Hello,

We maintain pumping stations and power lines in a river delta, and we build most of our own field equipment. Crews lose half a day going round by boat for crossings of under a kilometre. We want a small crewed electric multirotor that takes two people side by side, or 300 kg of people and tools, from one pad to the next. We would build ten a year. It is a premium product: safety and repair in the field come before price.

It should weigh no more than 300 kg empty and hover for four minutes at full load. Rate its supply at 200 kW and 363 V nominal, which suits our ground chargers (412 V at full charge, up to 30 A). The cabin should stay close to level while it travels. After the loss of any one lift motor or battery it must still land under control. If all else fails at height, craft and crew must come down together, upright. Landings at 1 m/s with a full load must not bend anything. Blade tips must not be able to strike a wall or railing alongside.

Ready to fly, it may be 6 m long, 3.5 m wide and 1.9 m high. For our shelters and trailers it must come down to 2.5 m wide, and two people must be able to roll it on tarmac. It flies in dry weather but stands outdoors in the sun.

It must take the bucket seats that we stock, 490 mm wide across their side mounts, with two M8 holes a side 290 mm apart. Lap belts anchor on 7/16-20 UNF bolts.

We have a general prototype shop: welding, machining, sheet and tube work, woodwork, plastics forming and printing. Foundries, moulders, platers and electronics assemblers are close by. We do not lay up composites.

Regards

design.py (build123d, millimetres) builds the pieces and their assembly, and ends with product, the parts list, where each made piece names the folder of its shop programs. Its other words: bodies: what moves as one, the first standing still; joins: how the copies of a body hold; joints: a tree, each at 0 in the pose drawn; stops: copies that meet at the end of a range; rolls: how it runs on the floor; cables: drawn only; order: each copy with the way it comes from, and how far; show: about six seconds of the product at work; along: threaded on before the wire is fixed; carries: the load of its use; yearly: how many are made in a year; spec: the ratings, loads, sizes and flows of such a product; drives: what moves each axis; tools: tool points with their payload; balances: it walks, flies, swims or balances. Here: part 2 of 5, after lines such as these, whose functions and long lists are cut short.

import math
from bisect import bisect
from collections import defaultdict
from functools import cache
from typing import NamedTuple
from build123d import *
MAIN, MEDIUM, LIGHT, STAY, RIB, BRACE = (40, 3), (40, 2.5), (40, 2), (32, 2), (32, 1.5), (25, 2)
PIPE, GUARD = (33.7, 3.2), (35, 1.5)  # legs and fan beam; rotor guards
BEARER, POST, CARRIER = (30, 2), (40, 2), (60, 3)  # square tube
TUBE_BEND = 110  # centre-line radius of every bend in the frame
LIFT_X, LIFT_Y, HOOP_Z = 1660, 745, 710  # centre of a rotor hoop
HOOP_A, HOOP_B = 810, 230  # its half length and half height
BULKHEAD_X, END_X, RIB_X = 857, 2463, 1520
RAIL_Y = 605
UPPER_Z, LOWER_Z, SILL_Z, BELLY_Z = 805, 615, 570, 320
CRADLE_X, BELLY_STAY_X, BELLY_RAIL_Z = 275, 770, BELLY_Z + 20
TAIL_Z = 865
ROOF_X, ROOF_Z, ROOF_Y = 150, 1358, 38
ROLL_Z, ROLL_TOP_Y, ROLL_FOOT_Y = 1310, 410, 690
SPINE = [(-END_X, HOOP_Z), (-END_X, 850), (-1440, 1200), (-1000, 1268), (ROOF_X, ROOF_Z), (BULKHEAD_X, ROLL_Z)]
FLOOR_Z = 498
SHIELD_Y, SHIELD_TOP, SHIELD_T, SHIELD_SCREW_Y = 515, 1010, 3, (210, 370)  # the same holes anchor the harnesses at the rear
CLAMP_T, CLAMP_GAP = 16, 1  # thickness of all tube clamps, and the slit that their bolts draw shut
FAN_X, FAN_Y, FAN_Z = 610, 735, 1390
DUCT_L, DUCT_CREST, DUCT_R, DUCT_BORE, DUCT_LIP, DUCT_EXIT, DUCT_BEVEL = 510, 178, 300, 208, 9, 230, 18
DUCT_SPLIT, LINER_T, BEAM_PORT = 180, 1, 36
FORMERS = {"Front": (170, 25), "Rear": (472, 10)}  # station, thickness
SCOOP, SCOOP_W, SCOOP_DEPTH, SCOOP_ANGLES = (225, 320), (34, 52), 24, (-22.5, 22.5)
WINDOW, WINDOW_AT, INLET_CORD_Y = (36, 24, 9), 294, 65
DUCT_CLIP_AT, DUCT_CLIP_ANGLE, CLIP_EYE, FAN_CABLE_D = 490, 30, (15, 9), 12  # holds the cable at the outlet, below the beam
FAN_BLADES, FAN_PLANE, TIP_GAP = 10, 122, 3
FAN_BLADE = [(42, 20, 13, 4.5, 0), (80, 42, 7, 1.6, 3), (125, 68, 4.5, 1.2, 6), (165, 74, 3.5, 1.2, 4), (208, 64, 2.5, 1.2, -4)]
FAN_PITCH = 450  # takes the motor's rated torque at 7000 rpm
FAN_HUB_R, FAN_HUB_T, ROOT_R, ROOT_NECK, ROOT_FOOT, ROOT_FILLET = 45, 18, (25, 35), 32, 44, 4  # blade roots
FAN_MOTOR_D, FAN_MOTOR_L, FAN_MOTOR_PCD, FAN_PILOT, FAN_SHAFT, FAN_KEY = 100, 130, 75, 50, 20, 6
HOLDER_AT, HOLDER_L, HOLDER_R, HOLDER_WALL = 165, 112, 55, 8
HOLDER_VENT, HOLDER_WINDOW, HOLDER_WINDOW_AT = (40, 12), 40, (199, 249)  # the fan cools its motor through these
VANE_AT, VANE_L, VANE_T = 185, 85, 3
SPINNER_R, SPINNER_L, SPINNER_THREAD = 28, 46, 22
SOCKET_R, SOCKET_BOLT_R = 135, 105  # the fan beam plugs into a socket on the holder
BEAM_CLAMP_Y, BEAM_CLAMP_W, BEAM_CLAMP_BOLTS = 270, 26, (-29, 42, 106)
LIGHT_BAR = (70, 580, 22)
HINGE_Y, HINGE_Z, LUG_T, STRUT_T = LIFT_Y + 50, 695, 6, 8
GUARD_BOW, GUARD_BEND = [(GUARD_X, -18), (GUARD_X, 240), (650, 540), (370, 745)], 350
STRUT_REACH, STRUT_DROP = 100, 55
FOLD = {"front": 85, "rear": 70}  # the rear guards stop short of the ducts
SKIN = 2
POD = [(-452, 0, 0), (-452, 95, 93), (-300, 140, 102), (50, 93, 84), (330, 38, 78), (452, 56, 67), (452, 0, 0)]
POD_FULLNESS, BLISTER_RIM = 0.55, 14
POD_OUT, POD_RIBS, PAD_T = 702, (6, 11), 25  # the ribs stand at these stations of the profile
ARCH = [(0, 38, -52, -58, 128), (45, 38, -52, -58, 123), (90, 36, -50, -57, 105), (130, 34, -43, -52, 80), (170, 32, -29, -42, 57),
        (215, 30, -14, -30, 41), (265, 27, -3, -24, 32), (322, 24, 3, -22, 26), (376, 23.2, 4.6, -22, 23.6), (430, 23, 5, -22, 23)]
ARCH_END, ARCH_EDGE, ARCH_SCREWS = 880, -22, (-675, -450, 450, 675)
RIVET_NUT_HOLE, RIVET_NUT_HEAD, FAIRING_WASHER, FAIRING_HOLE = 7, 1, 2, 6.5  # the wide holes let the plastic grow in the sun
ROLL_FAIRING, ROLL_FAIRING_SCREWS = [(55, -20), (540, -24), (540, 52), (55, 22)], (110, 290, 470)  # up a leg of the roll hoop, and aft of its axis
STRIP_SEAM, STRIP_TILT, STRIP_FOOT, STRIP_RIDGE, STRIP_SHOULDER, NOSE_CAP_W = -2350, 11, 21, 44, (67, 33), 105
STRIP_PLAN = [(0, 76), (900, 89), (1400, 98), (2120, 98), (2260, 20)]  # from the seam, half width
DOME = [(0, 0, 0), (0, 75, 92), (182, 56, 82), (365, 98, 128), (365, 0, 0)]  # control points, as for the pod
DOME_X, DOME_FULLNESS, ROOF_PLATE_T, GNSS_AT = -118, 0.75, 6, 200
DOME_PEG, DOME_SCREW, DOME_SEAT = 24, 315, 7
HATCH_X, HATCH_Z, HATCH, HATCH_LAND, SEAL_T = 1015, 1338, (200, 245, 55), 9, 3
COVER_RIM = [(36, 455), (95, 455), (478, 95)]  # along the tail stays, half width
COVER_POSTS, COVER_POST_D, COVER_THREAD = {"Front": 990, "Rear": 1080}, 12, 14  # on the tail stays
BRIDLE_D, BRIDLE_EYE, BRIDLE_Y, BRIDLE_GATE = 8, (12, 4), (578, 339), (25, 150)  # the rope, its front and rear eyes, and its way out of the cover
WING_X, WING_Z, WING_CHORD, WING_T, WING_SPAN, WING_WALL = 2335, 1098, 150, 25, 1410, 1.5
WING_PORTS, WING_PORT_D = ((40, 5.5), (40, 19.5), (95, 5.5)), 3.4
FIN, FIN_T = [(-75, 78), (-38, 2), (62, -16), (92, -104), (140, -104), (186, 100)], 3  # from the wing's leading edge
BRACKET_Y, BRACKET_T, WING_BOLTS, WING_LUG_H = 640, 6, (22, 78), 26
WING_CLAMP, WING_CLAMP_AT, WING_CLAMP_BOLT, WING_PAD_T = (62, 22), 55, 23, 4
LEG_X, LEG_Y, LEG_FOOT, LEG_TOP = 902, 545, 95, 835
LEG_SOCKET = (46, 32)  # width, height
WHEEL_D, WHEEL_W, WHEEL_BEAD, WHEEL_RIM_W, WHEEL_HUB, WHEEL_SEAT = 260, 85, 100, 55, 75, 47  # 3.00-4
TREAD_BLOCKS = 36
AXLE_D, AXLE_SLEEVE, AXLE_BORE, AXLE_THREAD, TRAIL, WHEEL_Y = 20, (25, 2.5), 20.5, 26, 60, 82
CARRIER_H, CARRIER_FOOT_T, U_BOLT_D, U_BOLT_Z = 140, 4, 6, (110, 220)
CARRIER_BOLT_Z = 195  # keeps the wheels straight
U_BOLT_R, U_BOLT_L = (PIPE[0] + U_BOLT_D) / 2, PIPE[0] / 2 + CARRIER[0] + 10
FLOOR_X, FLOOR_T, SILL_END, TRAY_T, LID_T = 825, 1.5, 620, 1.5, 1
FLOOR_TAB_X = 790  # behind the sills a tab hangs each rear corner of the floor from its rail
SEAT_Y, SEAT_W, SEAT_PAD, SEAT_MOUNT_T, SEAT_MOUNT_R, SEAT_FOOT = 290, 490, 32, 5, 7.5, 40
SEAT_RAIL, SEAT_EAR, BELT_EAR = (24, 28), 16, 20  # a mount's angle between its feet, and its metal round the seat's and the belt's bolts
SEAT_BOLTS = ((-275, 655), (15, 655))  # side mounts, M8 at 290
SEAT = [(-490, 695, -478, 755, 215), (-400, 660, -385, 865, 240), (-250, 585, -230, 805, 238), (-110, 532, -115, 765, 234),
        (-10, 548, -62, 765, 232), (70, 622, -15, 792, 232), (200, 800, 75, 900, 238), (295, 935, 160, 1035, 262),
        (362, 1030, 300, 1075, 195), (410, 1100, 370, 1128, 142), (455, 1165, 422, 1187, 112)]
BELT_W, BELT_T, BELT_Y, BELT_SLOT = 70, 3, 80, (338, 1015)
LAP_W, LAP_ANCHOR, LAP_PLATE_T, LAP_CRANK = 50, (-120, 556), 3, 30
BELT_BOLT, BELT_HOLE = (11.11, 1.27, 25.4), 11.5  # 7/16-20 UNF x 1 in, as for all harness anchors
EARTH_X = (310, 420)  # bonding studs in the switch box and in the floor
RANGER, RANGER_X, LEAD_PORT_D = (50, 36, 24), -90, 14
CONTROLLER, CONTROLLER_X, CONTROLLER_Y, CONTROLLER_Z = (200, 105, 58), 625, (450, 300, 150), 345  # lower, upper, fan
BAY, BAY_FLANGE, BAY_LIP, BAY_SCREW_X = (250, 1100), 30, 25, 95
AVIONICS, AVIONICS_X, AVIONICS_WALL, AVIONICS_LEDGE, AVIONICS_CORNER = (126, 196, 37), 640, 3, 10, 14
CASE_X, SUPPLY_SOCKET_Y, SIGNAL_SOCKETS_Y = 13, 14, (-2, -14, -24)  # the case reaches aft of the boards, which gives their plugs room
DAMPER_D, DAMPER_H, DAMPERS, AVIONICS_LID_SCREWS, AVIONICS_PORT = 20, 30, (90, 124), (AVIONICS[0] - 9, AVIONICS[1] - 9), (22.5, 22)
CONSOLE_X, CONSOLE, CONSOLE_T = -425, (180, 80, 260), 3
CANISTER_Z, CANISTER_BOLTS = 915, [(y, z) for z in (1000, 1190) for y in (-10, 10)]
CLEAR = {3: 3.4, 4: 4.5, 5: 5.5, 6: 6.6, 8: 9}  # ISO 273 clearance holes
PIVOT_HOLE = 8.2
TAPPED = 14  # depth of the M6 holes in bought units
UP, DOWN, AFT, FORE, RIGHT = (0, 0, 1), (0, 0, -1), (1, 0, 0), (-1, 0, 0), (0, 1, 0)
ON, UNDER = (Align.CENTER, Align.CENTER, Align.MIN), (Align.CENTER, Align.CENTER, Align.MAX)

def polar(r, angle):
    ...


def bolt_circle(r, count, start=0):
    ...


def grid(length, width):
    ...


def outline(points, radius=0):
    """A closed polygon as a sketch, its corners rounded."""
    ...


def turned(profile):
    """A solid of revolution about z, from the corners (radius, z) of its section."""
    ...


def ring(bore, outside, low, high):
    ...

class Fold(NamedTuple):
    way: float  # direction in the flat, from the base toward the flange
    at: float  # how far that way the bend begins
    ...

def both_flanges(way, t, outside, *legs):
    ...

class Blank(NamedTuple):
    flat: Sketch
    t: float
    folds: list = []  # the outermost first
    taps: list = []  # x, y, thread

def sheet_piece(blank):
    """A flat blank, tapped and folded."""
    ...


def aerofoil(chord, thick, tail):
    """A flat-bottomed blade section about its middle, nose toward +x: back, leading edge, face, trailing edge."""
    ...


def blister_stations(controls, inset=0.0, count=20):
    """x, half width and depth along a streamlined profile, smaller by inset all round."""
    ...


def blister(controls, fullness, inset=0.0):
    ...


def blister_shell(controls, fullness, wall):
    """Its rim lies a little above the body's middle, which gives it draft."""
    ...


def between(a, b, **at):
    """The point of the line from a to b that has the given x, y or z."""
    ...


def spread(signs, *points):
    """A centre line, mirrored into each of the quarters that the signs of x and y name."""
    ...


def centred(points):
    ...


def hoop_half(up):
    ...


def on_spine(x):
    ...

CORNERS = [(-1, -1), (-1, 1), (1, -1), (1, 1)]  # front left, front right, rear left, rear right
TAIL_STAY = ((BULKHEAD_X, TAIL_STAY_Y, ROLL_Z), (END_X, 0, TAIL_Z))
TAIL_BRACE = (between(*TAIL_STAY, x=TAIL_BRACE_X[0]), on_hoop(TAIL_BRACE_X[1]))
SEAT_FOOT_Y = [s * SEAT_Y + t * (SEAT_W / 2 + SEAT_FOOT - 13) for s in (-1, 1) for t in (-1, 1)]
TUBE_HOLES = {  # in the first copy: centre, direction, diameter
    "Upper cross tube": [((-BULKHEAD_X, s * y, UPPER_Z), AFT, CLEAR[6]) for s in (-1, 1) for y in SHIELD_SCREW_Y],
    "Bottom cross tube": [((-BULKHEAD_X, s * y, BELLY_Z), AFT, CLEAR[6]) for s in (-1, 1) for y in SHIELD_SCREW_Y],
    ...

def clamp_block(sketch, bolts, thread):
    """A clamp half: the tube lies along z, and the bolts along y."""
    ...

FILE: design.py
# ---------------------------------------------------------------- Ducted fan (z runs aft from the inlet)
BEAM_AT = BULKHEAD_X - FAN_X
FAN_MOTOR_SCREWS = bolt_circle(FAN_MOTOR_PCD / 2, 4, 45)
FAN_MOTOR_VENTS = bolt_circle(HOLDER_VENT[0], 4)
HOLDER_WINDOWS = [Plane((x, y, z), z_dir=(x, y, 0)) for x, y in bolt_circle(HOLDER_R, 4, 45) for z in HOLDER_WINDOW_AT]
FAN_HUB_FRONT = FAN_PLANE - ROOT_NECK / 2 - FAN_HUB_T


def duct_skin(z):
    """Radius of the rear cone."""
    return DUCT_R + (DUCT_EXIT - DUCT_R) * (z - DUCT_CREST) / (DUCT_L - DUCT_BEVEL - DUCT_CREST)


def duct_section(inset=0.0, front=0, rear=DUCT_L):
    """All that lies within the cowl between two stations, smaller by inset: x is the radius."""
    lip, crest, knee = Vector(DUCT_BORE + DUCT_LIP, DUCT_LIP), Vector(DUCT_R, DUCT_CREST), Vector(DUCT_EXIT, DUCT_L - DUCT_BEVEL)
    flare = math.degrees(math.acos(DUCT_LIP / (crest - lip).length)) - (crest - lip).get_angle(Vector(AFT))
    with BuildSketch(mode=Mode.PRIVATE) as sketch:
        with BuildLine():
            arc = ThreePointArc(*(lip + Vector(polar(DUCT_LIP, a)) for a in (180, 270, 360 - flare)))
            Polyline(arc @ 1, crest, knee, knee + (-40, 40), (DUCT_BORE, 2 * DUCT_LIP), arc @ 0)
        make_face()
        fillet(sketch.vertices().sort_by(Axis.X)[-2], 16)
        fillet(sketch.vertices().sort_by(Axis.X)[-1], 50)
        if inset:
            offset(amount=-inset)
        add(outline(ring(0, 2 * lip.X, DUCT_LIP - SKIN + inset, knee.Y)) + outline(ring(0, 2 * knee.X - 68, knee.Y, knee.Y + 30)))
        add(outline(ring(0, 2 * DUCT_R, front, rear)), mode=Mode.INTERSECT)
    return sketch.sketch


def make_duct_inlet():
    """Lies with its lip upward."""
    with BuildPart() as part:
        revolve(Plane(origin=(0, 0, 0), x_dir=AFT, z_dir=RIGHT) * (duct_section(0, -1, DUCT_SPLIT) - duct_section(SKIN)), Axis.Z)
        Hole(DUCT_BORE)
    return part.part


def scoop_plane(angle):
    """y runs aft along the duct's axis, and z outward through the scoop."""
    return Plane.XY.rotated((0, angle, 0))


def scoop(angle, grow):
    """A sunk scoop with walls that draw, larger by grow all round."""
    (front, rear), (narrow, wide) = SCOOP, SCOOP_W
    start, end = Vector(0, front, duct_skin(front) - 5), Vector(0, rear, duct_skin(rear) - SCOOP_DEPTH)
    floor, length = Plane(start, AFT, Vector(AFT).cross(end - start)).offset(-grow), (end - start).length
    rim = outline([(narrow / 2, 0), (wide / 2, length), (-wide / 2, length), (-narrow / 2, 0)], 5).wire()
    rims = [floor * Pos(0, 0.25 * grow - 0.45 * rise, rise) * rim.offset_2d(1 + 0.6 * (rise + grow)) for rise in (0, 40)]
    return scoop_plane(angle) * Solid.make_loft(rims, ruled=True)


def panel_plane():
    """Through the two seams of the top panel, which is formed lying on them."""
    front, rear = (Vector(0, z, duct_skin(z) * math.sqrt(0.5) + 0.3) for z in (0, DUCT_L))
    return Plane(front, AFT, Vector(AFT).cross(rear - front))


def duct_body(inset, run_out):
    """The upper half of the rear cone as a solid with two scoops, in a panel's axes."""
    with BuildPart(mode=Mode.PRIVATE) as part:
        revolve(duct_section(inset, DUCT_SPLIT - 2 * run_out, DUCT_L + run_out), -Axis.Y, 180)
        add([scoop(angle, inset) for angle in SCOOP_ANGLES], mode=Mode.SUBTRACT)
        cone = max(part.faces(), key=lambda face: len(face.inner_wires()))
        fillet([edge for rim in cone.inner_wires() for edge in rim.edges()], 2 * SKIN - inset)
    return panel_plane().to_local_coords(part.part)


def on_panel(r, angle, z):
    point = panel_plane().to_local_coords(scoop_plane(angle).from_local_coords((0, z, r)))
    return Vector(point.X, point.Y)


def panel_plan(port):
    """What the router leaves of a panel."""
    ends = [[on_panel(r, s * angle, z) for angle in (-50, 0, 50)] for s, r, z in ((1, DUCT_R - 2 * SKIN, DUCT_SPLIT + 0.2), (-1, DUCT_BORE, DUCT_L))]
    with BuildSketch(mode=Mode.PRIVATE) as sketch:
        with BuildLine():
            for end, other in (ends, ends[::-1]):
                ThreePointArc(*end)
                Line(end[-1], other[0])
        make_face()
        with Locations(*[on_panel(duct_skin(WINDOW_AT) - SCOOP_DEPTH + 4, angle, WINDOW_AT) for angle in SCOOP_ANGLES]):
            RectangleRounded(*WINDOW, mode=Mode.SUBTRACT)
        if port:
            with Locations(on_panel(duct_skin(BEAM_AT) - SKIN / 2, 0, BEAM_AT)):
                Circle(BEAM_PORT / 2, mode=Mode.SUBTRACT)
    return sketch.sketch


def duct_panel(port):
    """A quarter of the rear cone."""
    with BuildPart() as part:
        add(duct_body(0, 4))
        add(duct_body(SKIN, 8), mode=Mode.SUBTRACT)
        extrude(panel_plan(port), DUCT_R, dir=UP, mode=Mode.INTERSECT)
    return part.part


def make_duct_panel():
    return duct_panel(port=False)


def make_duct_panel_with_port():
    return duct_panel(port=True)


def liner_openings():
    """Angle from the liner's seam, station and shape of the beam's port, the windows behind the scoops, and the cable clip's hole for either side."""
    return [(45, BEAM_AT, Circle(BEAM_PORT / 2, mode=Mode.PRIVATE)),
            *[(45 + 90 * k + angle, WINDOW_AT, RectangleRounded(*WINDOW, mode=Mode.PRIVATE)) for k in range(4) for angle in SCOOP_ANGLES],
            *[(45 + s * DUCT_CLIP_ANGLE, DUCT_CLIP_AT, Circle(RIVET_NUT_HOLE / 2, mode=Mode.PRIVATE)) for s in (-1, 1)]]


def make_duct_liner():
    """The shroud that the blades run in; it carries the cowl."""
    openings = [Plane((0, 0, at), polar(1, -angle - 90), polar(1, -angle)) * shape for angle, at, shape in liner_openings()]
    with BuildPart() as part:
        add(turned(ring(2 * DUCT_BORE, 2 * (DUCT_BORE + LINER_T), DUCT_LIP, DUCT_L)))
        for opening in openings:
            extrude(opening, DUCT_R, mode=Mode.SUBTRACT)
    return part.part


def duct_former(at, t):
    """A foam ring between liner and cowl"""
    with BuildSketch(mode=Mode.PRIVATE) as sketch:
        Circle(round(duct_section(SKIN, at, at + t).bounding_box().max.X) - 1)
        Circle(DUCT_BORE + LINER_T - 0.2, mode=Mode.SUBTRACT)
    return Blank(sketch.sketch, t)


def front_duct_former_blank():
    return duct_former(*FORMERS["Front"])


def make_front_duct_former():
    return sheet_piece(front_duct_former_blank())


def rear_duct_former_blank():
    return duct_former(*FORMERS["Rear"])


def make_rear_duct_former():
    return sheet_piece(rear_duct_former_blank())


ROOT_SECTOR, NECK_H = 360 / FAN_BLADES - 0.6, ROOT_NECK / 2 - 0.2


def fan_aerofoil():
    return Solid.make_loft([Plane.YZ.offset(r) * Pos(swept, 0) * aerofoil(chord, t, tail).rotate(Axis.Z, math.degrees(math.atan2(FAN_PITCH, math.tau * r)))
                            for r, chord, t, tail, swept in FAN_BLADE])


def make_fan_blade():
    """Reaches along +x and pulls toward +z; its T-shaped root is clamped between the two hub halves. Opposite blades are paired by weight."""
    root = [(ROOT_R[0], ROOT_FOOT / 2), (ROOT_R[1] - 0.6, ROOT_FOOT / 2), (ROOT_R[1] - 0.1, ROOT_FOOT / 2 - 0.5), (ROOT_R[1] - 0.1, NECK_H), (FAN_HUB_R, NECK_H)]
    with BuildPart() as part:
        add(fan_aerofoil())
        Cylinder(DUCT_BORE - TIP_GAP, 200, rotation=(0, 0, 180), mode=Mode.INTERSECT)
        revolve(Plane.XZ.rotated((0, 0, -ROOT_SECTOR / 2)) * outline(root + [(r, -z) for r, z in root[::-1]]), Axis.Z, ROOT_SECTOR)
        platform = max(part.faces(), key=lambda face: len(face.inner_wires()))
        fillet(platform.inner_wires()[0].edges(), ROOT_FILLET)
    return part.part


HUB_OUTSIDE = [(FAN_HUB_R, 0), (FAN_HUB_R, FAN_HUB_T - 6), (FAN_HUB_R - 8, FAN_HUB_T)]
HUB_BORE = [(ROOT_R[1], 0), (ROOT_R[1], (ROOT_FOOT - ROOT_NECK) / 2), (FAN_SHAFT / 2, (ROOT_FOOT - ROOT_NECK) / 2), (FAN_SHAFT / 2, FAN_HUB_T)]
KEYWAY = FAN_SHAFT / 2 + 2.8  # DIN 6885, 6 x 6


def make_fan_hub_half():
    with BuildPart() as part:
        add(turned(HUB_OUTSIDE + HUB_BORE[::-1]))
        Box(KEYWAY, FAN_KEY, FAN_HUB_T, align=(Align.MIN, Align.CENTER, Align.MIN), mode=Mode.SUBTRACT)
    return part.part


SPINNER_ARC, SPINNER_TIP, SPINNER_DRILLED, SPANNER_PIN, SPANNER_AT = 70, 7, 28, 5, 5


def make_spinner():
    """The nut that clamps the hub halves on the shaft."""
    with BuildPart() as part:
        with BuildSketch(Plane.XZ):
            with BuildLine():
                Polyline((SPINNER_TIP, SPINNER_L), (0, SPINNER_L), (0, 0), (SPINNER_R, 0), (SPINNER_R, 8))
                RadiusArc((SPINNER_R, 8), (SPINNER_TIP, SPINNER_L), -SPINNER_ARC)
            make_face()
        revolve(axis=Axis.Z)
        Cylinder(8, SPINNER_THREAD, align=ON, mode=Mode.SUBTRACT)
        Cylinder(7, SPINNER_DRILLED, align=ON, mode=Mode.SUBTRACT)
        with Locations(*[Plane((s * SPINNER_R, 0, SPANNER_AT), z_dir=(s, 0, 0)) for s in (-1, 1)]):
            add(turned([(0, 0), (SPANNER_PIN / 2, 0), (SPANNER_PIN / 2, -SPANNER_PIN), (0, -1.3 * SPANNER_PIN)]), mode=Mode.SUBTRACT)  # for a hook spanner
    return part.part


HOLDER_OUTSIDE = [(HOLDER_R - 6, HOLDER_AT), (HOLDER_R, HOLDER_AT + 8), (HOLDER_R, HOLDER_AT + HOLDER_L)]
HOLDER_BORE = [(FAN_PILOT / 2, HOLDER_AT), (FAN_PILOT / 2, HOLDER_AT + HOLDER_WALL - 0.5), (FAN_PILOT / 2 + 0.5, HOLDER_AT + HOLDER_WALL),
               (FAN_MOTOR_D / 2 + 0.5, HOLDER_AT + HOLDER_WALL), (FAN_MOTOR_D / 2 + 0.5, HOLDER_AT + HOLDER_L)]


def make_fan_motor_holder():
    with BuildPart() as part:
        add(turned(HOLDER_OUTSIDE + HOLDER_BORE[::-1]))
        for places, d in ((FAN_MOTOR_SCREWS, CLEAR[6]), (FAN_MOTOR_VENTS, HOLDER_VENT[1])):
            with Locations((0, 0, HOLDER_AT)), Locations(*places):
                Hole(d / 2)
        with Locations(*HOLDER_WINDOWS):
            Hole(HOLDER_WINDOW / 2, 15)
    return part.part


def make_beam_socket():
    with BuildPart() as part:
        with BuildSketch(Plane.YZ):
            Circle(MAIN[0] / 2)
            Circle(MAIN[0] / 2 - MAIN[1], mode=Mode.SUBTRACT)
        extrude(amount=SOCKET_R)
        Hole(HOLDER_R)
        with Locations((SOCKET_BOLT_R, 0)):
            Hole(CLEAR[8] / 2)
    return part.part


def fan_vane_blank():
    return Blank(outline(ring(2 * HOLDER_R, 2 * DUCT_BORE - 0.1, VANE_AT, VANE_AT + VANE_L), 1), VANE_T)


def make_fan_vane():
    return sheet_piece(fan_vane_blank())


def make_fan_motor_stator():
    with BuildPart() as part:
        Cylinder(FAN_MOTOR_D / 2, FAN_MOTOR_L, align=ON)
        fillet(part.edges().sort_by(Axis.Z)[-1], 18)
        chamfer(part.edges().sort_by(Axis.Z)[0], 1.5)
        Cylinder(FAN_PILOT / 2 - 0.05, 4, align=UNDER)
        with Locations((0, 0, -4)):
            Cylinder(12.55, FAN_MOTOR_L - 2, align=ON, mode=Mode.SUBTRACT)
        with Locations((0, 0, 17.8)):
            Cylinder(33, 90.4, align=ON, mode=Mode.SUBTRACT)
        with Locations(*FAN_MOTOR_SCREWS):
            Cylinder(3, TAPPED, align=ON, mode=Mode.SUBTRACT)
        with Locations(*FAN_MOTOR_VENTS):
            Hole(HOLDER_VENT[1] / 2)
    return part.part


def make_fan_motor_rotor():
    front = FAN_HUB_FRONT - HOLDER_AT - HOLDER_WALL
    shoulder, seat = front + ROOT_NECK + 2 * FAN_HUB_T, FAN_SHAFT / 2 - 0.015
    with BuildPart() as part:
        add(turned([(0, front - 18), (7, front - 18), (8, front - 17), (8, front + 2), (seat - 0.5, front + 2), (seat, front + 2.5), (seat, shoulder),
                    (12.5, shoulder), (12.5, 18), (32, 18), (32, 108), (12.5, 108), (12.5, FAN_MOTOR_L - 7), (0, FAN_MOTOR_L - 7)]))
        with Locations((KEYWAY - 0.3 - FAN_KEY / 2, 0, front + 3)):
            Box(FAN_KEY, FAN_KEY - 0.04, shoulder - front - 4, align=ON)
    return part.part


def beam_clamp_outline():
    """x rises from the roll hoop to the fan beam."""
    with BuildSketch(mode=Mode.PRIVATE) as sketch:
        add(outline(ring(2 * BEAM_CLAMP_BOLTS[0] - 18, 2 * BEAM_CLAMP_BOLTS[-1] + 18, CLAMP_GAP / 2, BEAM_CLAMP_W), 2))
        Circle(MAIN[0] / 2, mode=Mode.SUBTRACT)
        with Locations((FAN_Z - ROLL_Z, 0)):
            Circle(PIPE[0] / 2, mode=Mode.SUBTRACT)
    return sketch.sketch


def make_beam_clamp():
    return clamp_block(beam_clamp_outline(), BEAM_CLAMP_BOLTS, 8)


def make_light_bar():
    """Its two feet lie under the top bolts of the beam clamps."""
    depth, length, height = LIGHT_BAR
    with BuildPart() as part:
        with Locations((-depth / 2, 0, 58)):
            Box(depth - 10, length, height)
        with Locations(Plane((-12, 0, 32), z_dir=RIGHT)):
            Cylinder(8, length)
        with GridLocations(0, length / 5, 1, 4), Locations((-12, 0, 42)):
            Box(8, 8, 16)
        with GridLocations(0, 2 * BEAM_CLAMP_Y, 1, 2):
            with Locations((-1.5, 0, -9)):
                Box(3, CLAMP_T, 40, align=ON)
            with Locations((-12, 0, 20)):
                Box(24, CLAMP_T, 27, align=ON)
            Cylinder(CLEAR[8] / 2, 10, rotation=(0, 90, 0), mode=Mode.SUBTRACT)
    return part.part


def make_light_bar_lens():
    depth, length, height = LIGHT_BAR
    with BuildPart() as part:
        with Locations((-depth - 2, 0, 58)):
            Box(14, length, height)
        fillet(part.edges().filter_by(Axis.Y).group_by(Axis.X)[0], 8)
        with GridLocations(0, length / 5, 1, 4), Locations((-depth - 7, 0, 58)):
            Box(14, 8, height, mode=Mode.SUBTRACT)
    return part.part


# ---------------------------------------------------------------- Fairings
def make_guard_pod():
    return blister_shell(POD, POD_FULLNESS, SKIN)


def pod_rib(station):
    """A foam rib that fills the pod's section and straddles the guard"""
    _, half, depth = blister_stations(POD, SKIN)[station]
    points = [(half * u, depth * v) for u, v in (polar(1, 30 + 10 * k) for k in range(13))]
    with BuildSketch(mode=Mode.PRIVATE) as sketch:
        with BuildLine():
            for k in range(0, 12, 2):
                ThreePointArc(*points[k:k + 3])
            Line(points[-1], points[0])
        make_face()
        with Locations((0, GUARD_BOW[-1][1] - POD_OUT - 40)):
            SlotCenterToCenter(80, GUARD[0], rotation=90, mode=Mode.SUBTRACT)
    return Blank(sketch.sketch, PAD_T)


def wide_pod_rib_blank():
    return pod_rib(POD_RIBS[0])


def make_wide_pod_rib():
    return sheet_piece(wide_pod_rib_blank())


def narrow_pod_rib_blank():
    return pod_rib(POD_RIBS[1])


def make_narrow_pod_rib():
    return sheet_piece(narrow_pod_rib_blank())


@cache
def arch_line():
    """The axis of the hoop's tube, from its crown to its end."""
    with BuildLine(mode=Mode.PRIVATE) as line:
        FilletPolyline((0, HOOP_B), *[(x - LIFT_X, z - HOOP_Z) for x, _, z in hoop_half(1)[3:]], radius=TUBE_BEND)
    return line.wire()


def arch_plane(run):
    """Across the hoop's tube, so far from its crown: x points away from the rotor and y outboard, along the fairing's z."""
    side, u = math.copysign(1, run), abs(run) / arch_line().length
    at, along = arch_line() @ u, arch_line() % u
    return Plane((side * at.X, at.Y), (-side * along.Y, along.X, 0), (along.X, side * along.Y, 0))


def arch_curve(top, shoulder, hem, reach, edge=ARCH_EDGE):
    """From the inboard edge over the top of the tube, and down its outside to the hem."""
    with BuildLine(mode=Mode.PRIVATE) as line:
        Line((top - edge * math.tan(math.radians(4)), edge), (top, 0))
        Bezier((top, 0), (top, 0.55 * reach), (shoulder + 0.55 * (top - shoulder), reach), (shoulder, reach))
        Line((shoulder, reach), (hem, reach))
    return list(line.edges())


def arch_solid(section, end):
    """Lofted over the motor, and swept on down the hoop to the run end."""
    rows = [(-run, *rest) for run, *rest in ARCH[:0:-1]] + ARCH
    sections = [arch_plane(run) * section(*rest) for run, *rest in rows]
    with BuildPart() as part:
        sweep(Face(sections[-1]), arch_line().trim(rows[-1][0] / arch_line().length, end / arch_line().length))
        mirror(about=Plane.YZ)
        add(Solid.make_loft(sections))
    return part.part


def arch_section(top, shoulder, hem, reach):
    inside, outside = arch_curve(top, shoulder, hem, reach), arch_curve(top + SKIN, shoulder, hem, reach + SKIN)
    return Wire([*inside, Edge.make_line(inside[-1] @ 1, outside[-1] @ 1), *outside[::-1], Edge.make_line(outside[0] @ 0, inside[0] @ 0)])


def make_arch_fairing():
    with BuildPart() as part:
        add(arch_solid(arch_section, ARCH_END))
        with Locations(*[arch_plane(run).origin for run in ARCH_SCREWS]):
            Hole(FAIRING_HOLE / 2, MAIN[0])
    return part.part


def arch_seats(sx, sy):
    """Where the rivet nuts sit on the outboard side of a hoop."""
    return [Plane((sx * LIFT_X + at.X, sy * (LIFT_Y + MAIN[0] / 2), HOOP_Z + at.Y), z_dir=(0, sy, 0)) for at in (arch_plane(run).origin for run in ARCH_SCREWS)]


def roll_leg_plane(side, run=0):
    """On the outside of a leg of the roll hoop, so far from its foot: x runs up the leg, and z points outboard."""
    foot, along = Vector(BULKHEAD_X, side * ROLL_FOOT_Y, UPPER_Z), Vector(0, side * (ROLL_TOP_Y - ROLL_FOOT_Y), ROLL_Z - UPPER_Z).normalized()
    return Plane(foot + along * run, along, along.cross(Vector(side, 0, 0))).offset(MAIN[0] / 2)


def roll_seats(side):
    return [roll_leg_plane(side, run) for run in ROLL_FAIRING_SCREWS]


TUBE_HOLES |= {name: [(seat.offset(10).origin, -seat.z_dir, RIVET_NUT_HOLE) for seat in seats]  # through the near wall only
               for name, seats in (("Upper hoop half", arch_seats(*CORNERS[0])), ("Roll hoop", roll_seats(-1) + roll_seats(1)))}


def roll_fairing_blank():
    with BuildSketch(mode=Mode.PRIVATE) as sketch:
        add(outline(ROLL_FAIRING, 8))
        with Locations(*[(run, 0) for run in ROLL_FAIRING_SCREWS]):
            Circle(FAIRING_HOLE / 2, mode=Mode.SUBTRACT)
    return Blank(sketch.sketch, SKIN)


def make_roll_fairing():
    return sheet_piece(roll_fairing_blank())


STRIP_AT = Plane(on_spine(STRIP_SEAM)).rotated((0, -STRIP_TILT, 0))


def strip_line():
    """The spine's axis from the nose to the roof, in the strip's own axes."""
    with BuildLine(mode=Mode.PRIVATE) as line:
        FilletPolyline(*[STRIP_AT.to_local_coords(Vector(p)) for p in centred([(-END_X, LOWER_Z), *SPINE[1:5]])], radius=TUBE_BEND)
    return line.wire()


def strip_section(inset=0.0, depth=90):
    """A rounded gable over the spine's axis, with flanks that slope at 60 degrees."""
    (half, shoulder), foot = STRIP_SHOULDER, STRIP_SHOULDER[0] + depth * math.tan(math.radians(30))
    with BuildSketch(mode=Mode.PRIVATE) as sketch:
        add(outline([(foot, shoulder - depth), (half, shoulder), (0, STRIP_RIDGE), (-half, shoulder), (-foot, shoulder - depth)]))
        fillet(sketch.vertices().group_by(Axis.Y)[1], 40)
        fillet(sketch.vertices().group_by(Axis.Y)[-1], 150)
        if inset:
            offset(amount=-inset)
    return sketch.sketch


def strip_shell():
    start = Plane(strip_line() @ 0, RIGHT, strip_line() % 0)
    with BuildPart(mode=Mode.PRIVATE) as part:
        sweep(start * (strip_section() - strip_section(SKIN, 100)), strip_line())
    return part.part


def make_spine_strip():
    with BuildPart() as part:
        add(strip_shell())
        extrude(Pos(0, 0, STRIP_FOOT) * outline(STRIP_PLAN + [(x, -y) for x, y in STRIP_PLAN[::-1]]), 200, mode=Mode.INTERSECT)
    return part.part


def make_nose_cap():
    edge = [(NOSE_CAP_W / 2, LOWER_Z + 1), (STRIP_PLAN[0][1], UPPER_Z + 25), (STRIP_PLAN[0][1], ROOF_Z)]
    front = STRIP_AT.to_local_coords(Plane.YZ.offset(-END_X) * outline(edge + [(-y, z) for y, z in edge[::-1]], 12))
    with BuildPart() as part:
        add(strip_shell())
        split(bisect_by=Plane.YZ.offset(-0.6), keep=Keep.BOTTOM)
        extrude(front, 300, both=True, mode=Mode.INTERSECT)
    return part.part


def spine_pad_blank():
    """Foam between the spine and its fairing"""
    with BuildSketch(mode=Mode.PRIVATE) as sketch:
        add(strip_section(SKIN - 0.3))
        add(outline([(-22, 6), (22, 6), (50, 60), (-50, 60)]), mode=Mode.INTERSECT)
        Circle(MAIN[0] / 2, mode=Mode.SUBTRACT)
    return Blank(sketch.sketch, PAD_T)


def make_spine_pad():
    return sheet_piece(spine_pad_blank())


def make_aerial_dome():
    """A peg locates its nose, and a sunk screw holds its tail."""
    with BuildPart() as part:
        with Locations((DOME_PEG, 0, BLISTER_RIM), (DOME_SCREW, 0, BLISTER_RIM)):
            Cylinder(8, DOME[3][2], align=ON)
        add(blister(DOME, DOME_FULLNESS, 1), mode=Mode.INTERSECT)
        add(blister_shell(DOME, DOME_FULLNESS, 3))
        with Locations((DOME_PEG, 0, BLISTER_RIM)):
            Cylinder(4, 4, align=UNDER)
        with Locations((DOME_SCREW, 0, BLISTER_RIM + DOME_SEAT)):
            Hole(CLEAR[5] / 2)
            Cylinder(5.5, DOME[3][2], align=ON, mode=Mode.SUBTRACT)
    return part.part


GNSS_SCREWS = [(GNSS_AT, -38), (GNSS_AT, 38)]
GNSS_LEAD = (GNSS_AT + 105, -30)


def roof_plate_blank():
    edge = [(-2, 40), (80, 60), (250, 68), (DOME[-1][0] + 2, 56)]
    with BuildSketch(mode=Mode.PRIVATE) as sketch:
        add(outline(edge + [(x, -y) for x, y in edge[::-1]], 36))
        with Locations(GNSS_LEAD):
            Circle(LEAD_PORT_D / 2, mode=Mode.SUBTRACT)
        with Locations((95, 0)):
            RectangleRounded(100, 60, 20, mode=Mode.SUBTRACT)
        with Locations((DOME_PEG, 0)):
            Circle(CLEAR[8] / 2, mode=Mode.SUBTRACT)
    return Blank(sketch.sketch, ROOF_PLATE_T, taps=[(x, y, 5) for x, y in GNSS_SCREWS + [(DOME_SCREW, 0)]])


def make_roof_plate():
    return sheet_piece(roof_plate_blank())


def make_gnss_receiver():
    with BuildPart() as part:
        Cylinder(30, 20, align=ON)
        fillet(part.edges().sort_by(Axis.Z)[-1], 8)
        with BuildSketch():
            SlotOverall(92, 18, rotation=90)
        extrude(amount=6)
        with Locations(*[(0, y) for _, y in GNSS_SCREWS]):
            Hole(CLEAR[5] / 2)
    return part.part


TAIL_SLOPE = math.degrees(math.atan2(ROLL_Z - TAIL_Z, END_X - BULKHEAD_X))
COVER_AT = Pos(BULKHEAD_X, 0, ROLL_Z) * Rot(0, TAIL_SLOPE, 0) * Pos(0, 0, STAY[0] / 2 + 1)
HATCH_PLANE = Plane(COVER_AT.inverse() * Pos(HATCH_X, 0, HATCH_Z))


def cover_body(inset=0.0, skirt=0.0):
    """The rear cover as a solid that rises from its rim to the level land round the hatch."""
    length, width, _ = HATCH
    land = [(-length / 2 - 4, width / 2 + 130), (-length / 2 + 50, width / 2 + 130), (length / 2 + 45, width / 2 - 25)]
    rim, top = (outline(edge + [(x, -y) for x, y in edge[::-1]], 30).wire() for edge in (COVER_RIM, land))
    rims = [Pos(0, 0, z) * rim.offset_2d(-inset - 2 - z * math.tan(math.radians(6))) for z in (-skirt, 8 - 0.7 * inset)]
    return Solid.make_loft([*rims, HATCH_PLANE.offset(-inset) * top.offset_2d(-0.5 * inset - 0.6)], ruled=True)


def hatch_opening():
    with BuildSketch(mode=Mode.PRIVATE) as sketch:
        with Locations((HATCH_PLANE.origin.X, 0)):
            RectangleRounded((HATCH[0] - 2 * HATCH_LAND - 2) * HATCH_PLANE.x_dir.X, HATCH[1] - 2 * HATCH_LAND - 2, HATCH[2] - HATCH_LAND)
        add(outline(ring(2 * BRIDLE_GATE[0], 2 * HATCH_PLANE.origin.X, -BRIDLE_GATE[1] / 2, BRIDLE_GATE[1] / 2), 9))
    return sketch.sketch


@cache
def cover_post_seat(end, side=1):
    """A post's top, square to the cover's flank, with x along its tail stay; and how far it is from the stay's axis."""
    (stay,) = spread([(1, side)], *TAIL_STAY)
    foot, along = Vector(between(*stay, x=COVER_POSTS[end])), Vector(stay[1]) - stay[0]
    flank = (COVER_AT * cover_body(SKIN, 1)).faces().sort_by_distance(foot + (0, 0, 50))[0]
    rise = flank.closest_points(foot)[0] - foot
    return Plane(foot + rise, rise.cross(along).cross(rise), rise), rise.length


def cover_holes():
    return [Plane(COVER_AT.inverse() * Location(cover_post_seat(end, s)[0])) for end in COVER_POSTS for s in (-1, 1)]


def make_rear_cover():
    with BuildPart() as part:
        add(cover_body())
        add(cover_body(SKIN, 1), mode=Mode.SUBTRACT)
        extrude(hatch_opening(), 200, mode=Mode.SUBTRACT)
        with Locations(*cover_holes()):
            Hole(FAIRING_HOLE / 2, 4 * SKIN)
    return part.part


def cover_post_notch(end):
    """The tail stay's axis, in a post's own axes."""
    seat, height = cover_post_seat(end)
    return Plane((0, 0, -height), z_dir=seat.to_local_coords(seat.origin + TAIL_STAY[1] - TAIL_STAY[0]))


def cover_post(end):
    notch = cover_post_notch(end)
    with BuildPart() as part:
        Cylinder(COVER_POST_D / 2, -notch.origin.Z, align=UNDER)
        Hole(2.1)
        Hole(2.5, COVER_THREAD)
        with Locations(notch):
            Cylinder(STAY[0] / 2, 4 * COVER_POST_D, mode=Mode.SUBTRACT)
    return part.part


def make_front_cover_post():
    return cover_post("Front")


def make_rear_cover_post():
    return cover_post("Rear")


def parachute_hatch_blank():
    with BuildSketch(mode=Mode.PRIVATE) as sketch:
        RectangleRounded(HATCH[0] - 8, HATCH[1] - 8, HATCH[2] - 4)
    return Blank(sketch.sketch, SKIN)


def make_parachute_hatch():
    return sheet_piece(parachute_hatch_blank())


def hatch_seal_blank():
    """Adhesive foam, which the parachute tears through."""
    with BuildSketch(mode=Mode.PRIVATE) as sketch:
        RectangleRounded(*HATCH)
        offset(amount=-HATCH_LAND, mode=Mode.SUBTRACT)
    return Blank(sketch.sketch, SEAL_T)


def make_hatch_seal():
    return sheet_piece(hatch_seal_blank())


SEAL_SQUEEZE = 0.4
CANISTER_TOP = HATCH_Z - SKIN - SEAL_T + SEAL_SQUEEZE
POST_BACK = BULKHEAD_X + POST[0] / 2 - HATCH_X


def make_hatch_hinge():
    """Steps from the hatch over the seal onto the cover, and keeps the opened hatch out of the propellers."""
    top = SEAL_T - SEAL_SQUEEZE + SKIN
    with BuildPart() as part:
        extrude(Plane.XZ * outline([(-10, top), (0, top), (0, 0), (6, 0), (6, 1), (1, 1), (1, top + 1), (-10, top + 1)]), 15, both=True)
    return part.part


def make_bridle_eye():
    """The hollow braid lies flat where it goes round the tube."""
    with BuildPart() as part:
        Cylinder(MAIN[0] / 2 + BRIDLE_EYE[1], BRIDLE_EYE[0])
        Hole(MAIN[0] / 2)
    return part.part


def make_parachute_canister():
    with BuildPart() as part:
        with BuildSketch(Plane.XY.offset(CANISTER_Z)):
            RectangleRounded(*HATCH)
        extrude(amount=CANISTER_TOP - CANISTER_Z)
        fillet(part.edges().group_by(Axis.Z)[0], 35)
        with Locations((POST_BACK, 0, CANISTER_Z + 55)):
            Box(60, POST[0], 250, align=(Align.MIN, Align.CENTER, Align.MIN))
        with Locations((0, 0, CANISTER_Z)):
            Cylinder(22, 40, align=UNDER)  # gas generator
        with Locations(*[Plane((POST_BACK, y, z), z_dir=AFT) for y, z in CANISTER_BOLTS]):
            Cylinder(3, 24, align=ON, mode=Mode.SUBTRACT)
    return part.part


SHIELD_SCREWS = [(y, z) for y in SHIELD_SCREW_Y for z in (BELLY_Z, UPPER_Z)]


def front_shield_blank():
    """One half: x runs outboard from the middle, and y up from the floor."""
    with BuildSketch(mode=Mode.PRIVATE) as sketch:
        add(outline(ring(2, 2 * SHIELD_Y, BELLY_Z - 18, SHIELD_TOP)))
        fillet(sketch.vertices().group_by(Axis.X)[-1], 50)
        with Locations((0, BELLY_Z - 10)):
            SlotOverall(90, 64, rotation=90, mode=Mode.SUBTRACT)  # clears the keel
        with Locations(*SHIELD_SCREWS):
            Circle(4, mode=Mode.SUBTRACT)
    return Blank(sketch.sketch, SHIELD_T)


def make_front_shield():
    return sheet_piece(front_shield_blank())


# ---------------------------------------------------------------- Tail wing
def wing_section():
    skin = Pos(WING_CHORD / 2, 0.4 * WING_T) * aerofoil(WING_CHORD, WING_T, 5).mirror(Plane.YZ)
    with BuildSketch(mode=Mode.PRIVATE) as sketch:
        make_face(skin.edges())
        offset(amount=-WING_WALL, mode=Mode.SUBTRACT)
        with Locations(*WING_PORTS):  # screw ports
            Circle(4.4)
            Circle(WING_PORT_D / 2, mode=Mode.SUBTRACT)
            Rectangle(5, 1.7, align=(Align.MIN, Align.CENTER), mode=Mode.SUBTRACT)
    return sketch.sketch


def make_tail_strip():
    with BuildPart() as part:
        extrude(wing_section(), WING_SPAN / 2, both=True)
    return part.part


def tail_fin_blank():
    with BuildSketch(mode=Mode.PRIVATE) as sketch:
        add(outline(FIN, 18))
        with Locations(*WING_PORTS):
            Circle(2.4, mode=Mode.SUBTRACT)
    return Blank(sketch.sketch, FIN_T)


def make_tail_fin():
    return sheet_piece(tail_fin_blank())


WING_SCREWS = [(x, 10 - WING_LUG_H) for x in WING_BOLTS]

def tail_lug_blank():
    return Blank(outline(ring(2 * WING_BOLTS[0] - 24, 2 * WING_BOLTS[1] + 24, -WING_LUG_H, 0), 2), LUG_T, taps=[(x, y, 6) for x, y in WING_SCREWS])


def make_tail_lug():
    return sheet_piece(tail_lug_blank())


def brace_plane(side):
    """On a tail brace under its bracket: x along the tube, and z square to the bracket's foot."""
    a, b = map(Vector, spread([(1, side)], *TAIL_BRACE)[0])
    return Plane(between(tuple(a), tuple(b), y=side * BRACKET_Y), b - a, (b - a).cross(Vector(RIGHT)))


def tail_bracket_blank():
    pad = brace_plane(1).offset(WING_CLAMP[1] + WING_PAD_T)
    foot = lambda x, rise=0: (x, pad.origin.Z - WING_Z + rise - (x + WING_X - pad.origin.X) * pad.z_dir.X / pad.z_dir.Z)
    with BuildSketch(mode=Mode.PRIVATE) as sketch:
        add(outline([foot(-205), foot(-35), (92, -68), (92, -6), (8, -6), (-20, -58)], 5))
        for window in ([foot(-158, 12), foot(-88, 12), (-32, -76)], [foot(-70, 12), foot(-39, 12), (66, -74), (-14, -74)],
                       [(-6, -60), (80, -60), (80, -30), (10, -30)]):
            add(outline(window, 4), mode=Mode.SUBTRACT)
        with Locations(*WING_SCREWS):
            Circle(3.5, mode=Mode.SUBTRACT)
    return Blank(sketch.sketch, BRACKET_T)


def make_tail_bracket():
    return sheet_piece(tail_bracket_blank())


WING_PAD_BOLTS = grid(2 * WING_CLAMP_AT, 2 * WING_CLAMP_BOLT)


def bracket_pad_blank():
    with BuildSketch(mode=Mode.PRIVATE) as sketch:
        RectangleRounded(2 * WING_CLAMP_AT + 20, WING_CLAMP[0] + 4, 6)
        with Locations(*WING_PAD_BOLTS):
            Circle(3.5, mode=Mode.SUBTRACT)
    return Blank(sketch.sketch, WING_PAD_T)


def make_bracket_pad():
    return sheet_piece(bracket_pad_blank())


def brace_clamp_outline():
    with BuildSketch(mode=Mode.PRIVATE) as sketch:
        add(outline(ring(-WING_CLAMP[0], WING_CLAMP[0], CLAMP_GAP / 2, WING_CLAMP[1]), 2))
        Circle(STAY[0] / 2, mode=Mode.SUBTRACT)
    return sketch.sketch


def make_brace_clamp():
    return clamp_block(brace_clamp_outline(), (-WING_CLAMP_BOLT, WING_CLAMP_BOLT), 6)


# ---------------------------------------------------------------- Guard hinge (x outboard and y up, from the pivot)
def hinge_lug(fold):
    """The ends of its slot stop the guard, level and folded."""
    back = LIFT_Y + MAIN[0] / 2 - HINGE_Y
    with BuildSketch(mode=Mode.PRIVATE) as sketch:
        Circle(STRUT_DROP + 13)
        add(outline([(back, 40), (back, -100), (100, -100), (100, 0)]), mode=Mode.INTERSECT)
        fillet(sketch.vertices(), 4)
        with BuildLine(mode=Mode.PRIVATE):
            track = CenterArc((0, 0), STRUT_DROP, -90, fold)
        SlotArc(track, 8.3, mode=Mode.SUBTRACT)
        Circle(PIVOT_HOLE / 2, mode=Mode.SUBTRACT)
    return Blank(sketch.sketch, LUG_T)


def front_hinge_lug_blank():
    return hinge_lug(FOLD["front"])


def make_front_hinge_lug():
    return sheet_piece(front_hinge_lug_blank())


def rear_hinge_lug_blank():
    return hinge_lug(FOLD["rear"])


def make_rear_hinge_lug():
    return sheet_piece(rear_hinge_lug_blank())


def guard_strut_blank():
    eyes = Vector(0, -STRUT_DROP), Vector(STRUT_REACH, 0)
    with BuildSketch(mode=Mode.PRIVATE) as sketch:
        SlotCenterPoint((eyes[0] + eyes[1]) / 2, eyes[1], 12)
        with Locations(*eyes):
            Circle(10)
    return Blank(sketch.sketch, STRUT_T, taps=[(eye.X, eye.Y, 8) for eye in eyes])


def make_guard_strut():
    return sheet_piece(guard_strut_blank())


def pivot_spacer_blank():
    with BuildSketch(mode=Mode.PRIVATE) as sketch:
        Circle(13)
        Circle(CLEAR[8] / 2, mode=Mode.SUBTRACT)
    return Blank(sketch.sketch, STRUT_T)


def make_pivot_spacer():
    return sheet_piece(pivot_spacer_blank())


# ---------------------------------------------------------------- Landing gear
LEG_OFFSET, LEG_BORE = LEG_X - BULKHEAD_X, 34


def leg_socket_outline():
    with BuildSketch(mode=Mode.PRIVATE) as sketch:
        add(outline(ring(28, 2 * LEG_OFFSET + LEG_SOCKET[0], -LEG_SOCKET[1] / 2, LEG_SOCKET[1] / 2)))
        fillet(sketch.vertices().group_by(Axis.X)[-1], 3)
        Circle(MAIN[0] / 2, mode=Mode.SUBTRACT)
    return sketch.sketch


def make_leg_socket():
    with BuildPart() as part:
        extrude(leg_socket_outline(), LEG_SOCKET[0] / 2, both=True)
        with Locations((LEG_OFFSET, 0)):
            Hole(CLEAR[8] / 2)
            Cylinder(LEG_BORE / 2, 2 * LEG_SOCKET[1], rotation=(90, 0, 0), mode=Mode.SUBTRACT)
    return part.part


CARRIER_X = (PIPE[0] + CARRIER[0]) / 2  # behind the leg's axis
CARRIER_HOLES = [((TRAIL, 0, WHEEL_D / 2), RIGHT, AXLE_SLEEVE[0]), ((CARRIER_X, 0, CARRIER_BOLT_Z), AFT, CLEAR[8]),
                 *[((CARRIER_X, s * U_BOLT_R, z), AFT, 7) for z in U_BOLT_Z for s in (-1, 1)]]


def make_axle_carrier():
    size, wall = CARRIER
    with BuildPart() as part:
        with BuildSketch(Plane.XY.offset(LEG_FOOT)), Locations((CARRIER_X, 0)):
            Rectangle(size, size)
            Rectangle(size - 2 * wall, size - 2 * wall, mode=Mode.SUBTRACT)
        extrude(amount=CARRIER_H)
        for at, axis, d in CARRIER_HOLES:
            with Locations(Plane(at, z_dir=axis)):
                Hole(d / 2)
    return part.part


def carrier_foot_blank():
    """The leg stands on it."""
    with BuildSketch(mode=Mode.PRIVATE) as sketch:
        add(outline(ring(-PIPE[0] - 4, PIPE[0] + CARRIER[0] * 1.6, -CARRIER[0] / 2, CARRIER[0] / 2), 10))
        Circle(4, mode=Mode.SUBTRACT)  # drain
    return Blank(sketch.sketch, CARRIER_FOOT_T)


def make_carrier_foot():
    return sheet_piece(carrier_foot_blank())


AXLE_SHOULDER, AXLE_NUT = WHEEL_Y - WHEEL_HUB / 2, WHEEL_Y + WHEEL_HUB / 2
AXLE_END = AXLE_NUT + AXLE_THREAD - 4
AXLE_HALF = [(AXLE_D / 2, AXLE_SHOULDER - 3), (AXLE_D / 2 - 0.02, AXLE_SHOULDER - 1), (AXLE_D / 2 - 0.02, AXLE_END - AXLE_THREAD - 2),
             (8, AXLE_END - AXLE_THREAD), (8, AXLE_END - 1.5), (6.5, AXLE_END)]


def make_axle_sleeve():
    return turned(ring(AXLE_BORE, AXLE_SLEEVE[0], -AXLE_SHOULDER, AXLE_SHOULDER))


def make_axle():
    """Not welded, so it keeps its temper; its nuts clamp both wheels' bearings against the sleeve."""
    return turned([(0, -AXLE_END), *[(r, -z) for r, z in AXLE_HALF[::-1]], *AXLE_HALF, (0, AXLE_END)])


def make_u_bolt():
    with BuildPart() as part:
        with BuildLine():
            Line((U_BOLT_L, U_BOLT_R), (0, U_BOLT_R))
            CenterArc((0, 0), U_BOLT_R, 90, 180)
            Line((0, -U_BOLT_R), (U_BOLT_L, -U_BOLT_R))
        with BuildSketch(Plane((U_BOLT_L, U_BOLT_R, 0), z_dir=AFT)):
            Circle(U_BOLT_D / 2)
        sweep()
    return part.part


def make_wheel_rim():
    bead, half, seat = WHEEL_BEAD / 2, WHEEL_RIM_W / 2, WHEEL_SEAT / 2
    side = [(bead, half), (bead + 11, half), (bead + 11, half + 2.5), (bead - 2.5, half + 2.5), (bead - 2.5, 2), (seat + 2.5, 2),
            (seat + 2.5, WHEEL_HUB / 2 - 1), (seat, WHEEL_HUB / 2 - 1), (seat, WHEEL_HUB / 2 - 15), (seat - 2, WHEEL_HUB / 2 - 15)]
    with BuildPart() as part:
        add(turned(side + [(r, -z) for r, z in side[::-1]]))
        with BuildSketch(), PolarLocations(37, 4, 45):
            RegularPolygon(7.5, 6)  # the bolts that join the two halves
        extrude(amount=9, both=True)
        with Locations((40, 0)):
            Cylinder(4, 34, align=ON)  # valve
    return part.part


def make_wheel_bearings():
    end, seat = WHEEL_HUB / 2, WHEEL_SEAT / 2 - 0.03
    side = [(AXLE_D / 2, end - 0.6), (AXLE_D / 2 + 0.6, end), (13, end), (13, end - 1), (seat, end - 1), (seat, end - 14.9), (13, end - 14.9)]
    return turned(side + [(r, -z) for r, z in side[::-1]])


def make_tyre():
    bead, height = WHEEL_BEAD / 2, (WHEEL_D - WHEEL_BEAD) / 2
    with BuildPart() as part:
        with BuildSketch(Plane.XZ):
            with Locations((bead + height / 2, 0)):
                RectangleRounded(height, WHEEL_W, 0.47 * height)
            with Locations((bead + 8, 0)):
                Rectangle(16, WHEEL_RIM_W)
            with Locations((bead + 4, WHEEL_RIM_W), (bead + 4, -WHEEL_RIM_W)):
                Rectangle(16, WHEEL_RIM_W, mode=Mode.SUBTRACT)  # room for the rim's flanges
            with Locations(*[(WHEEL_D / 2 - k * k / 2, 6 * k) for k in (-5, -3, -1, 1, 3, 5)]):
                Rectangle(8, 2.5, mode=Mode.SUBTRACT)  # tread
        revolve(axis=Axis.Z)
        with BuildSketch(*[Plane.XZ.rotated((0, 0, (k + 0.5) * 360 / TREAD_BLOCKS)) for k in range(TREAD_BLOCKS)]):
            with Locations((bead + height / 2, 0)):
                Rectangle(height + 2, WHEEL_W + 2)
                RectangleRounded(height - 4, WHEEL_W - 4, 0.47 * height - 2, mode=Mode.SUBTRACT)
            Rectangle(WHEEL_D - 44, 2 * WHEEL_W, mode=Mode.SUBTRACT)
        extrude(amount=1.5, both=True, mode=Mode.SUBTRACT)
    return part.part


# ---------------------------------------------------------------- Cabin
DECK_Z = FLOOR_Z + FLOOR_T
BAY_SCREWS = grid(2 * BAY_SCREW_X, BAY[1] + 2 * BAY_FLANGE - 26)
CONSOLE_SCREWS = [(s * (CONSOLE[0] / 2 + 18 - CONSOLE_T), 0) for s in (-1, 1)]
DAMPER_SCREWS = [(CASE_X + x, y) for x, y in grid(*DAMPERS)]
FLOOR_PORTS, PORT_D = [(CONSOLE_X, 0), (AVIONICS_X + 140, 0)], 40


def floor_blank():
    half = RAIL_Y - STAY[0] / 2
    sides, side_edge = both_flanges(90, FLOOR_T, half, SILL_Z - FLOOR_Z + 6)
    ends, end_edge = both_flanges(0, FLOOR_T, FLOOR_X, 30)
    corner = ends[0].at - 3
    holes = [([(s * CRADLE_X, y) for s in (-1, 1) for y in SEAT_FOOT_Y], CLEAR[8] + 1),
             ([(s * CONTROLLER_X + x, y) for s in (-1, 1) for x, y in BAY_SCREWS] + [(CONSOLE_X + x, y) for x, y in CONSOLE_SCREWS], 7),
             ([(AVIONICS_X + x, y) for x, y in DAMPER_SCREWS], CLEAR[6]), (FLOOR_PORTS, PORT_D), ([(EARTH_X[1], 0)], 7)]
    with BuildSketch(mode=Mode.PRIVATE) as sketch:
        Rectangle(2 * end_edge, 2 * sides[0].at - 6)
        for front, rear in ((-corner, SILL_END), (FLOOR_TAB_X, corner)):
            add(outline(ring(2 * front, 2 * rear, -side_edge, side_edge), 5))
        for places, d in holes:
            with Locations(*places):
                Circle(d / 2, mode=Mode.SUBTRACT)
    return Blank(sketch.sketch, FLOOR_T, ends + sides)


def make_floor():
    return sheet_piece(floor_blank())


def seat_section(x, z, edge_x, edge_z, half):
    """The padded shell's U, from one bolster to the other."""
    rise = Vector(edge_x - x, 0, edge_z - z)
    h, t = rise.length, SEAT_PAD
    with BuildLine(mode=Mode.PRIVATE) as line:
        for s in (-1, 1):
            Bezier((s * half / 3, 0), (s * 0.9 * half, 0), (s * half, h / 5), (s * half, h - 5))
            Bezier((s * half, h - 5), (s * (half - t / 2), h + 12), (s * (half - t), h - 5))
            Bezier((s * (half - t), h - 5), (s * (half - t), t + (h - t) / 5), (s * (0.9 * half - t), t), (s * half / 3, t))
        for height in (0, t):
            Line((-half / 3, height), (half / 3, height))
    return Plane((x, 0, z), RIGHT, Vector(RIGHT).cross(rise)) * line.wire()


def make_seat():
    with BuildPart() as part:
        add(Solid.make_loft([seat_section(*row) for row in SEAT]))
        with BuildSketch(Plane((BELT_SLOT[0], 0, BELT_SLOT[1]), RIGHT, AFT)), GridLocations(2 * BELT_Y, 0, 2, 1):
            SlotOverall(BELT_W + 22, 36)
        extrude(amount=70, both=True, mode=Mode.SUBTRACT)
        with BuildSketch(Plane.XZ), Locations((LAP_ANCHOR[0], LAP_ANCHOR[1] + 40)):
            RectangleRounded(LAP_W + 14, 34, 6)
        extrude(amount=SEAT_W / 2, both=True, mode=Mode.SUBTRACT)
        with Locations(*[Plane((x, s * SEAT_W / 2, z), z_dir=(0, -s, 0)) for x, z in SEAT_BOLTS for s in (-1, 1)]):
            Cylinder(16, 36, align=ON)
            Cylinder(4, 18, align=ON, mode=Mode.SUBTRACT)
    return part.part


LAP_KNEE = Vector((SEAT_W - LAP_PLATE_T) / 2, LAP_ANCHOR[1] + 14)


def on_lap_plate(run):
    """y and z of a point so far up the cranked part of a seat's right-hand plate."""
    return LAP_KNEE + Vector(polar(run, 90 + LAP_CRANK))


def make_belt_plate():
    z = LAP_ANCHOR[1]
    edge = [(14, z - 16), (LAP_W / 2 + 9, z + 12), (LAP_W / 2 + 9, z + 50)]
    with BuildPart() as part:
        with BuildSketch(Plane.YZ):
            with BuildLine():
                FilletPolyline((LAP_KNEE.X, z - 20), LAP_KNEE, on_lap_plate(28), radius=5)
                offset(amount=LAP_PLATE_T / 2)
            make_face()
        extrude(amount=LAP_W, both=True)
        extrude(Plane.XZ * outline(edge + [(-u, v) for u, v in edge[::-1]], 6), SEAT_W, both=True, mode=Mode.INTERSECT)
        with BuildSketch(Plane.YZ), Locations(on_lap_plate(13)):
            Rectangle(3 * LAP_PLATE_T, 6, rotation=LAP_CRANK)
        extrude(amount=LAP_W / 2 + 1, both=True, mode=Mode.SUBTRACT)
        with Locations(Plane((0, SEAT_W / 2, z), z_dir=RIGHT)):
            Hole(BELT_HOLE / 2)
    return part.part


def make_harness():
    """Two padded shoulder straps, wrapped round the cross tube behind the seat and bolted to it, and a lap belt that is looped through two steel plates."""
    buckle = (-120, 585)
    strap = [buckle, (-25, 590), (45, 655), (168, 824), (265, 960), (BELT_SLOT[0] - 32, BELT_SLOT[1]), (BELT_SLOT[0] + 45, BELT_SLOT[1]),
             (BULKHEAD_X + 6, UPPER_Z + MAIN[0] / 2 + 1)]
    with BuildPart() as part:
        with BuildSketch(Plane.XZ.offset(BELT_Y), Plane.XZ.offset(-BELT_Y)):
            with BuildLine():
                FilletPolyline(*strap, radius=30)
                offset(amount=BELT_T / 2)
            make_face()
            with Locations((BULKHEAD_X, UPPER_Z)):
                Circle(MAIN[0] / 2 + BELT_T)
                Circle(MAIN[0] / 2, mode=Mode.SUBTRACT)
        extrude(amount=BELT_W / 2, both=True)
        chest, pad = Vector(strap[4]) - strap[3], (Vector(strap[4]) + strap[3]) / 2 + (-3, 2)
        with BuildSketch(Plane.XZ.offset(BELT_Y), Plane.XZ.offset(-BELT_Y)), Locations(pad):
            SlotOverall(chest.length, 12, rotation=math.degrees(math.atan2(chest.Y, chest.X)))
        extrude(amount=BELT_W / 2 + 6, both=True)
        lap = [on_lap_plate(31.2), on_lap_plate(40), Vector(125, buckle[1])]
        with BuildSketch(Plane.YZ.offset(LAP_ANCHOR[0])):
            with Locations(on_lap_plate(22)):
                SlotCenterToCenter(12, LAP_PLATE_T + 2 * BELT_T, rotation=90 + LAP_CRANK)
                SlotCenterToCenter(12, LAP_PLATE_T, rotation=90 + LAP_CRANK, mode=Mode.SUBTRACT)
            mirror(about=Plane.YZ)
            with BuildLine():
                FilletPolyline(*lap, *[(-p.X, p.Y) for p in lap[::-1]], radius=6)
                offset(amount=BELT_T / 2)
            make_face()
        extrude(amount=LAP_W / 2, both=True)
        with Locations((buckle[0], 0, buckle[1])):
            Box(LAP_W + 6, 240, 2 * BELT_T)
            Cylinder(34, 18, align=ON)
        with Locations(*[Plane((BULKHEAD_X, s * BELT_Y, UPPER_Z), z_dir=AFT) for s in (-1, 1)]):
            Cylinder(CLEAR[6] / 2, MAIN[0] + 10, mode=Mode.SUBTRACT)
    return part.part


def seat_mount(hand):
    """The foot lies flat, outboard of the seat; the cheek rises on the foot's hand side, its outer face at y = 0."""
    t = SEAT_MOUNT_T
    setback = t + SEAT_MOUNT_R
    fold = Fold(90 * hand, -setback, 90, SEAT_MOUNT_R)
    at = lambda x, z: (x, hand * (fold.allowance(t) - 2 * setback + z - DECK_Z))
    (front, high), (rear, _), end = *SEAT_BOLTS, CRADLE_X + 25
    (belt, eye), low, top = LAP_ANCHOR, DECK_Z + SEAT_RAIL[1], high + SEAT_EAR
    toe = [(end, -hand * SEAT_FOOT), (end - 50, -hand * SEAT_FOOT), (end - 80, -hand * SEAT_RAIL[0])]
    cheek = [at(end, low), at(rear + SEAT_EAR + 4, top), at(rear - SEAT_EAR, top), at(belt, eye + BELT_EAR), at(front + SEAT_EAR, top), at(-end, top)]
    bays = ((front + 40, belt - BELT_EAR), (rear - 25, belt + BELT_EAR))
    windows = [[at(post, low), at(ear, low), at(ear, eye + 15), at(post, high - SEAT_EAR)] for post, ear in bays]
    windows.append([at(rear + 20, low), at(end - 35, low), at(rear + 20, high - 4)])
    with BuildSketch(mode=Mode.PRIVATE) as sketch:
        add(outline([(-x, y) for x, y in toe] + toe[::-1] + cheek, 8))
        for window in windows:
            add(outline(window, 8), mode=Mode.SUBTRACT)
        with Locations(*[at(x, z) for x, z in SEAT_BOLTS], *[(s * CRADLE_X, hand * (13 - SEAT_FOOT)) for s in (-1, 1)]):
            Circle(CLEAR[8] / 2, mode=Mode.SUBTRACT)
        with Locations(at(belt, eye)):
            Circle(BELT_HOLE / 2, mode=Mode.SUBTRACT)
    return Blank(sketch.sketch, t, [fold])


def seat_mount_left_blank():
    return seat_mount(1)


def make_seat_mount_left():
    return sheet_piece(seat_mount_left_blank())


def seat_mount_right_blank():
    return seat_mount(-1)


def make_seat_mount_right():
    return sheet_piece(seat_mount_right_blank())


def tray(length, way, t, outside, legs, holes):
    """A strip of that length, folded alike on both sides; holes: (places, diameter)."""
    folds, edge = both_flanges(way, t, outside / 2, *legs)
    with BuildSketch(mode=Mode.PRIVATE) as sketch:
        RectangleRounded(2 * edge, length, 4, rotation=way)
        for places, d in holes:
            with Locations(*places):
                Circle(d / 2, mode=Mode.SUBTRACT)
    return Blank(sketch.sketch, t, folds)


SWITCH_X, CONSOLE_FOOT, CONSOLE_BEND = 55, 30, 1.5 * CONSOLE_T
SWITCHES = {"Landing button": SWITCH_X, "Emergency stop button": 0, "Arming key switch": -SWITCH_X}
CONSOLE_HALF = [((CONSOLE[0] - CONSOLE_T) / 2, 0), ((CONSOLE[0] - CONSOLE_T) / 2, CONSOLE_T - CONSOLE[2]),
                (CONSOLE[0] / 2 - CONSOLE_T + CONSOLE_FOOT, CONSOLE_T - CONSOLE[2])]
CONSOLE_LINE = [(s * x, z + CONSOLE_T / 2) for s in (-1, 1) for x, z in CONSOLE_HALF[::s]]
CONSOLE_HOLES = [((x, 0, CONSOLE_T), 22.5) for x in SWITCHES.values()] + [((x, y, 2 * CONSOLE_T - CONSOLE[2]), 7) for x, y in CONSOLE_SCREWS]
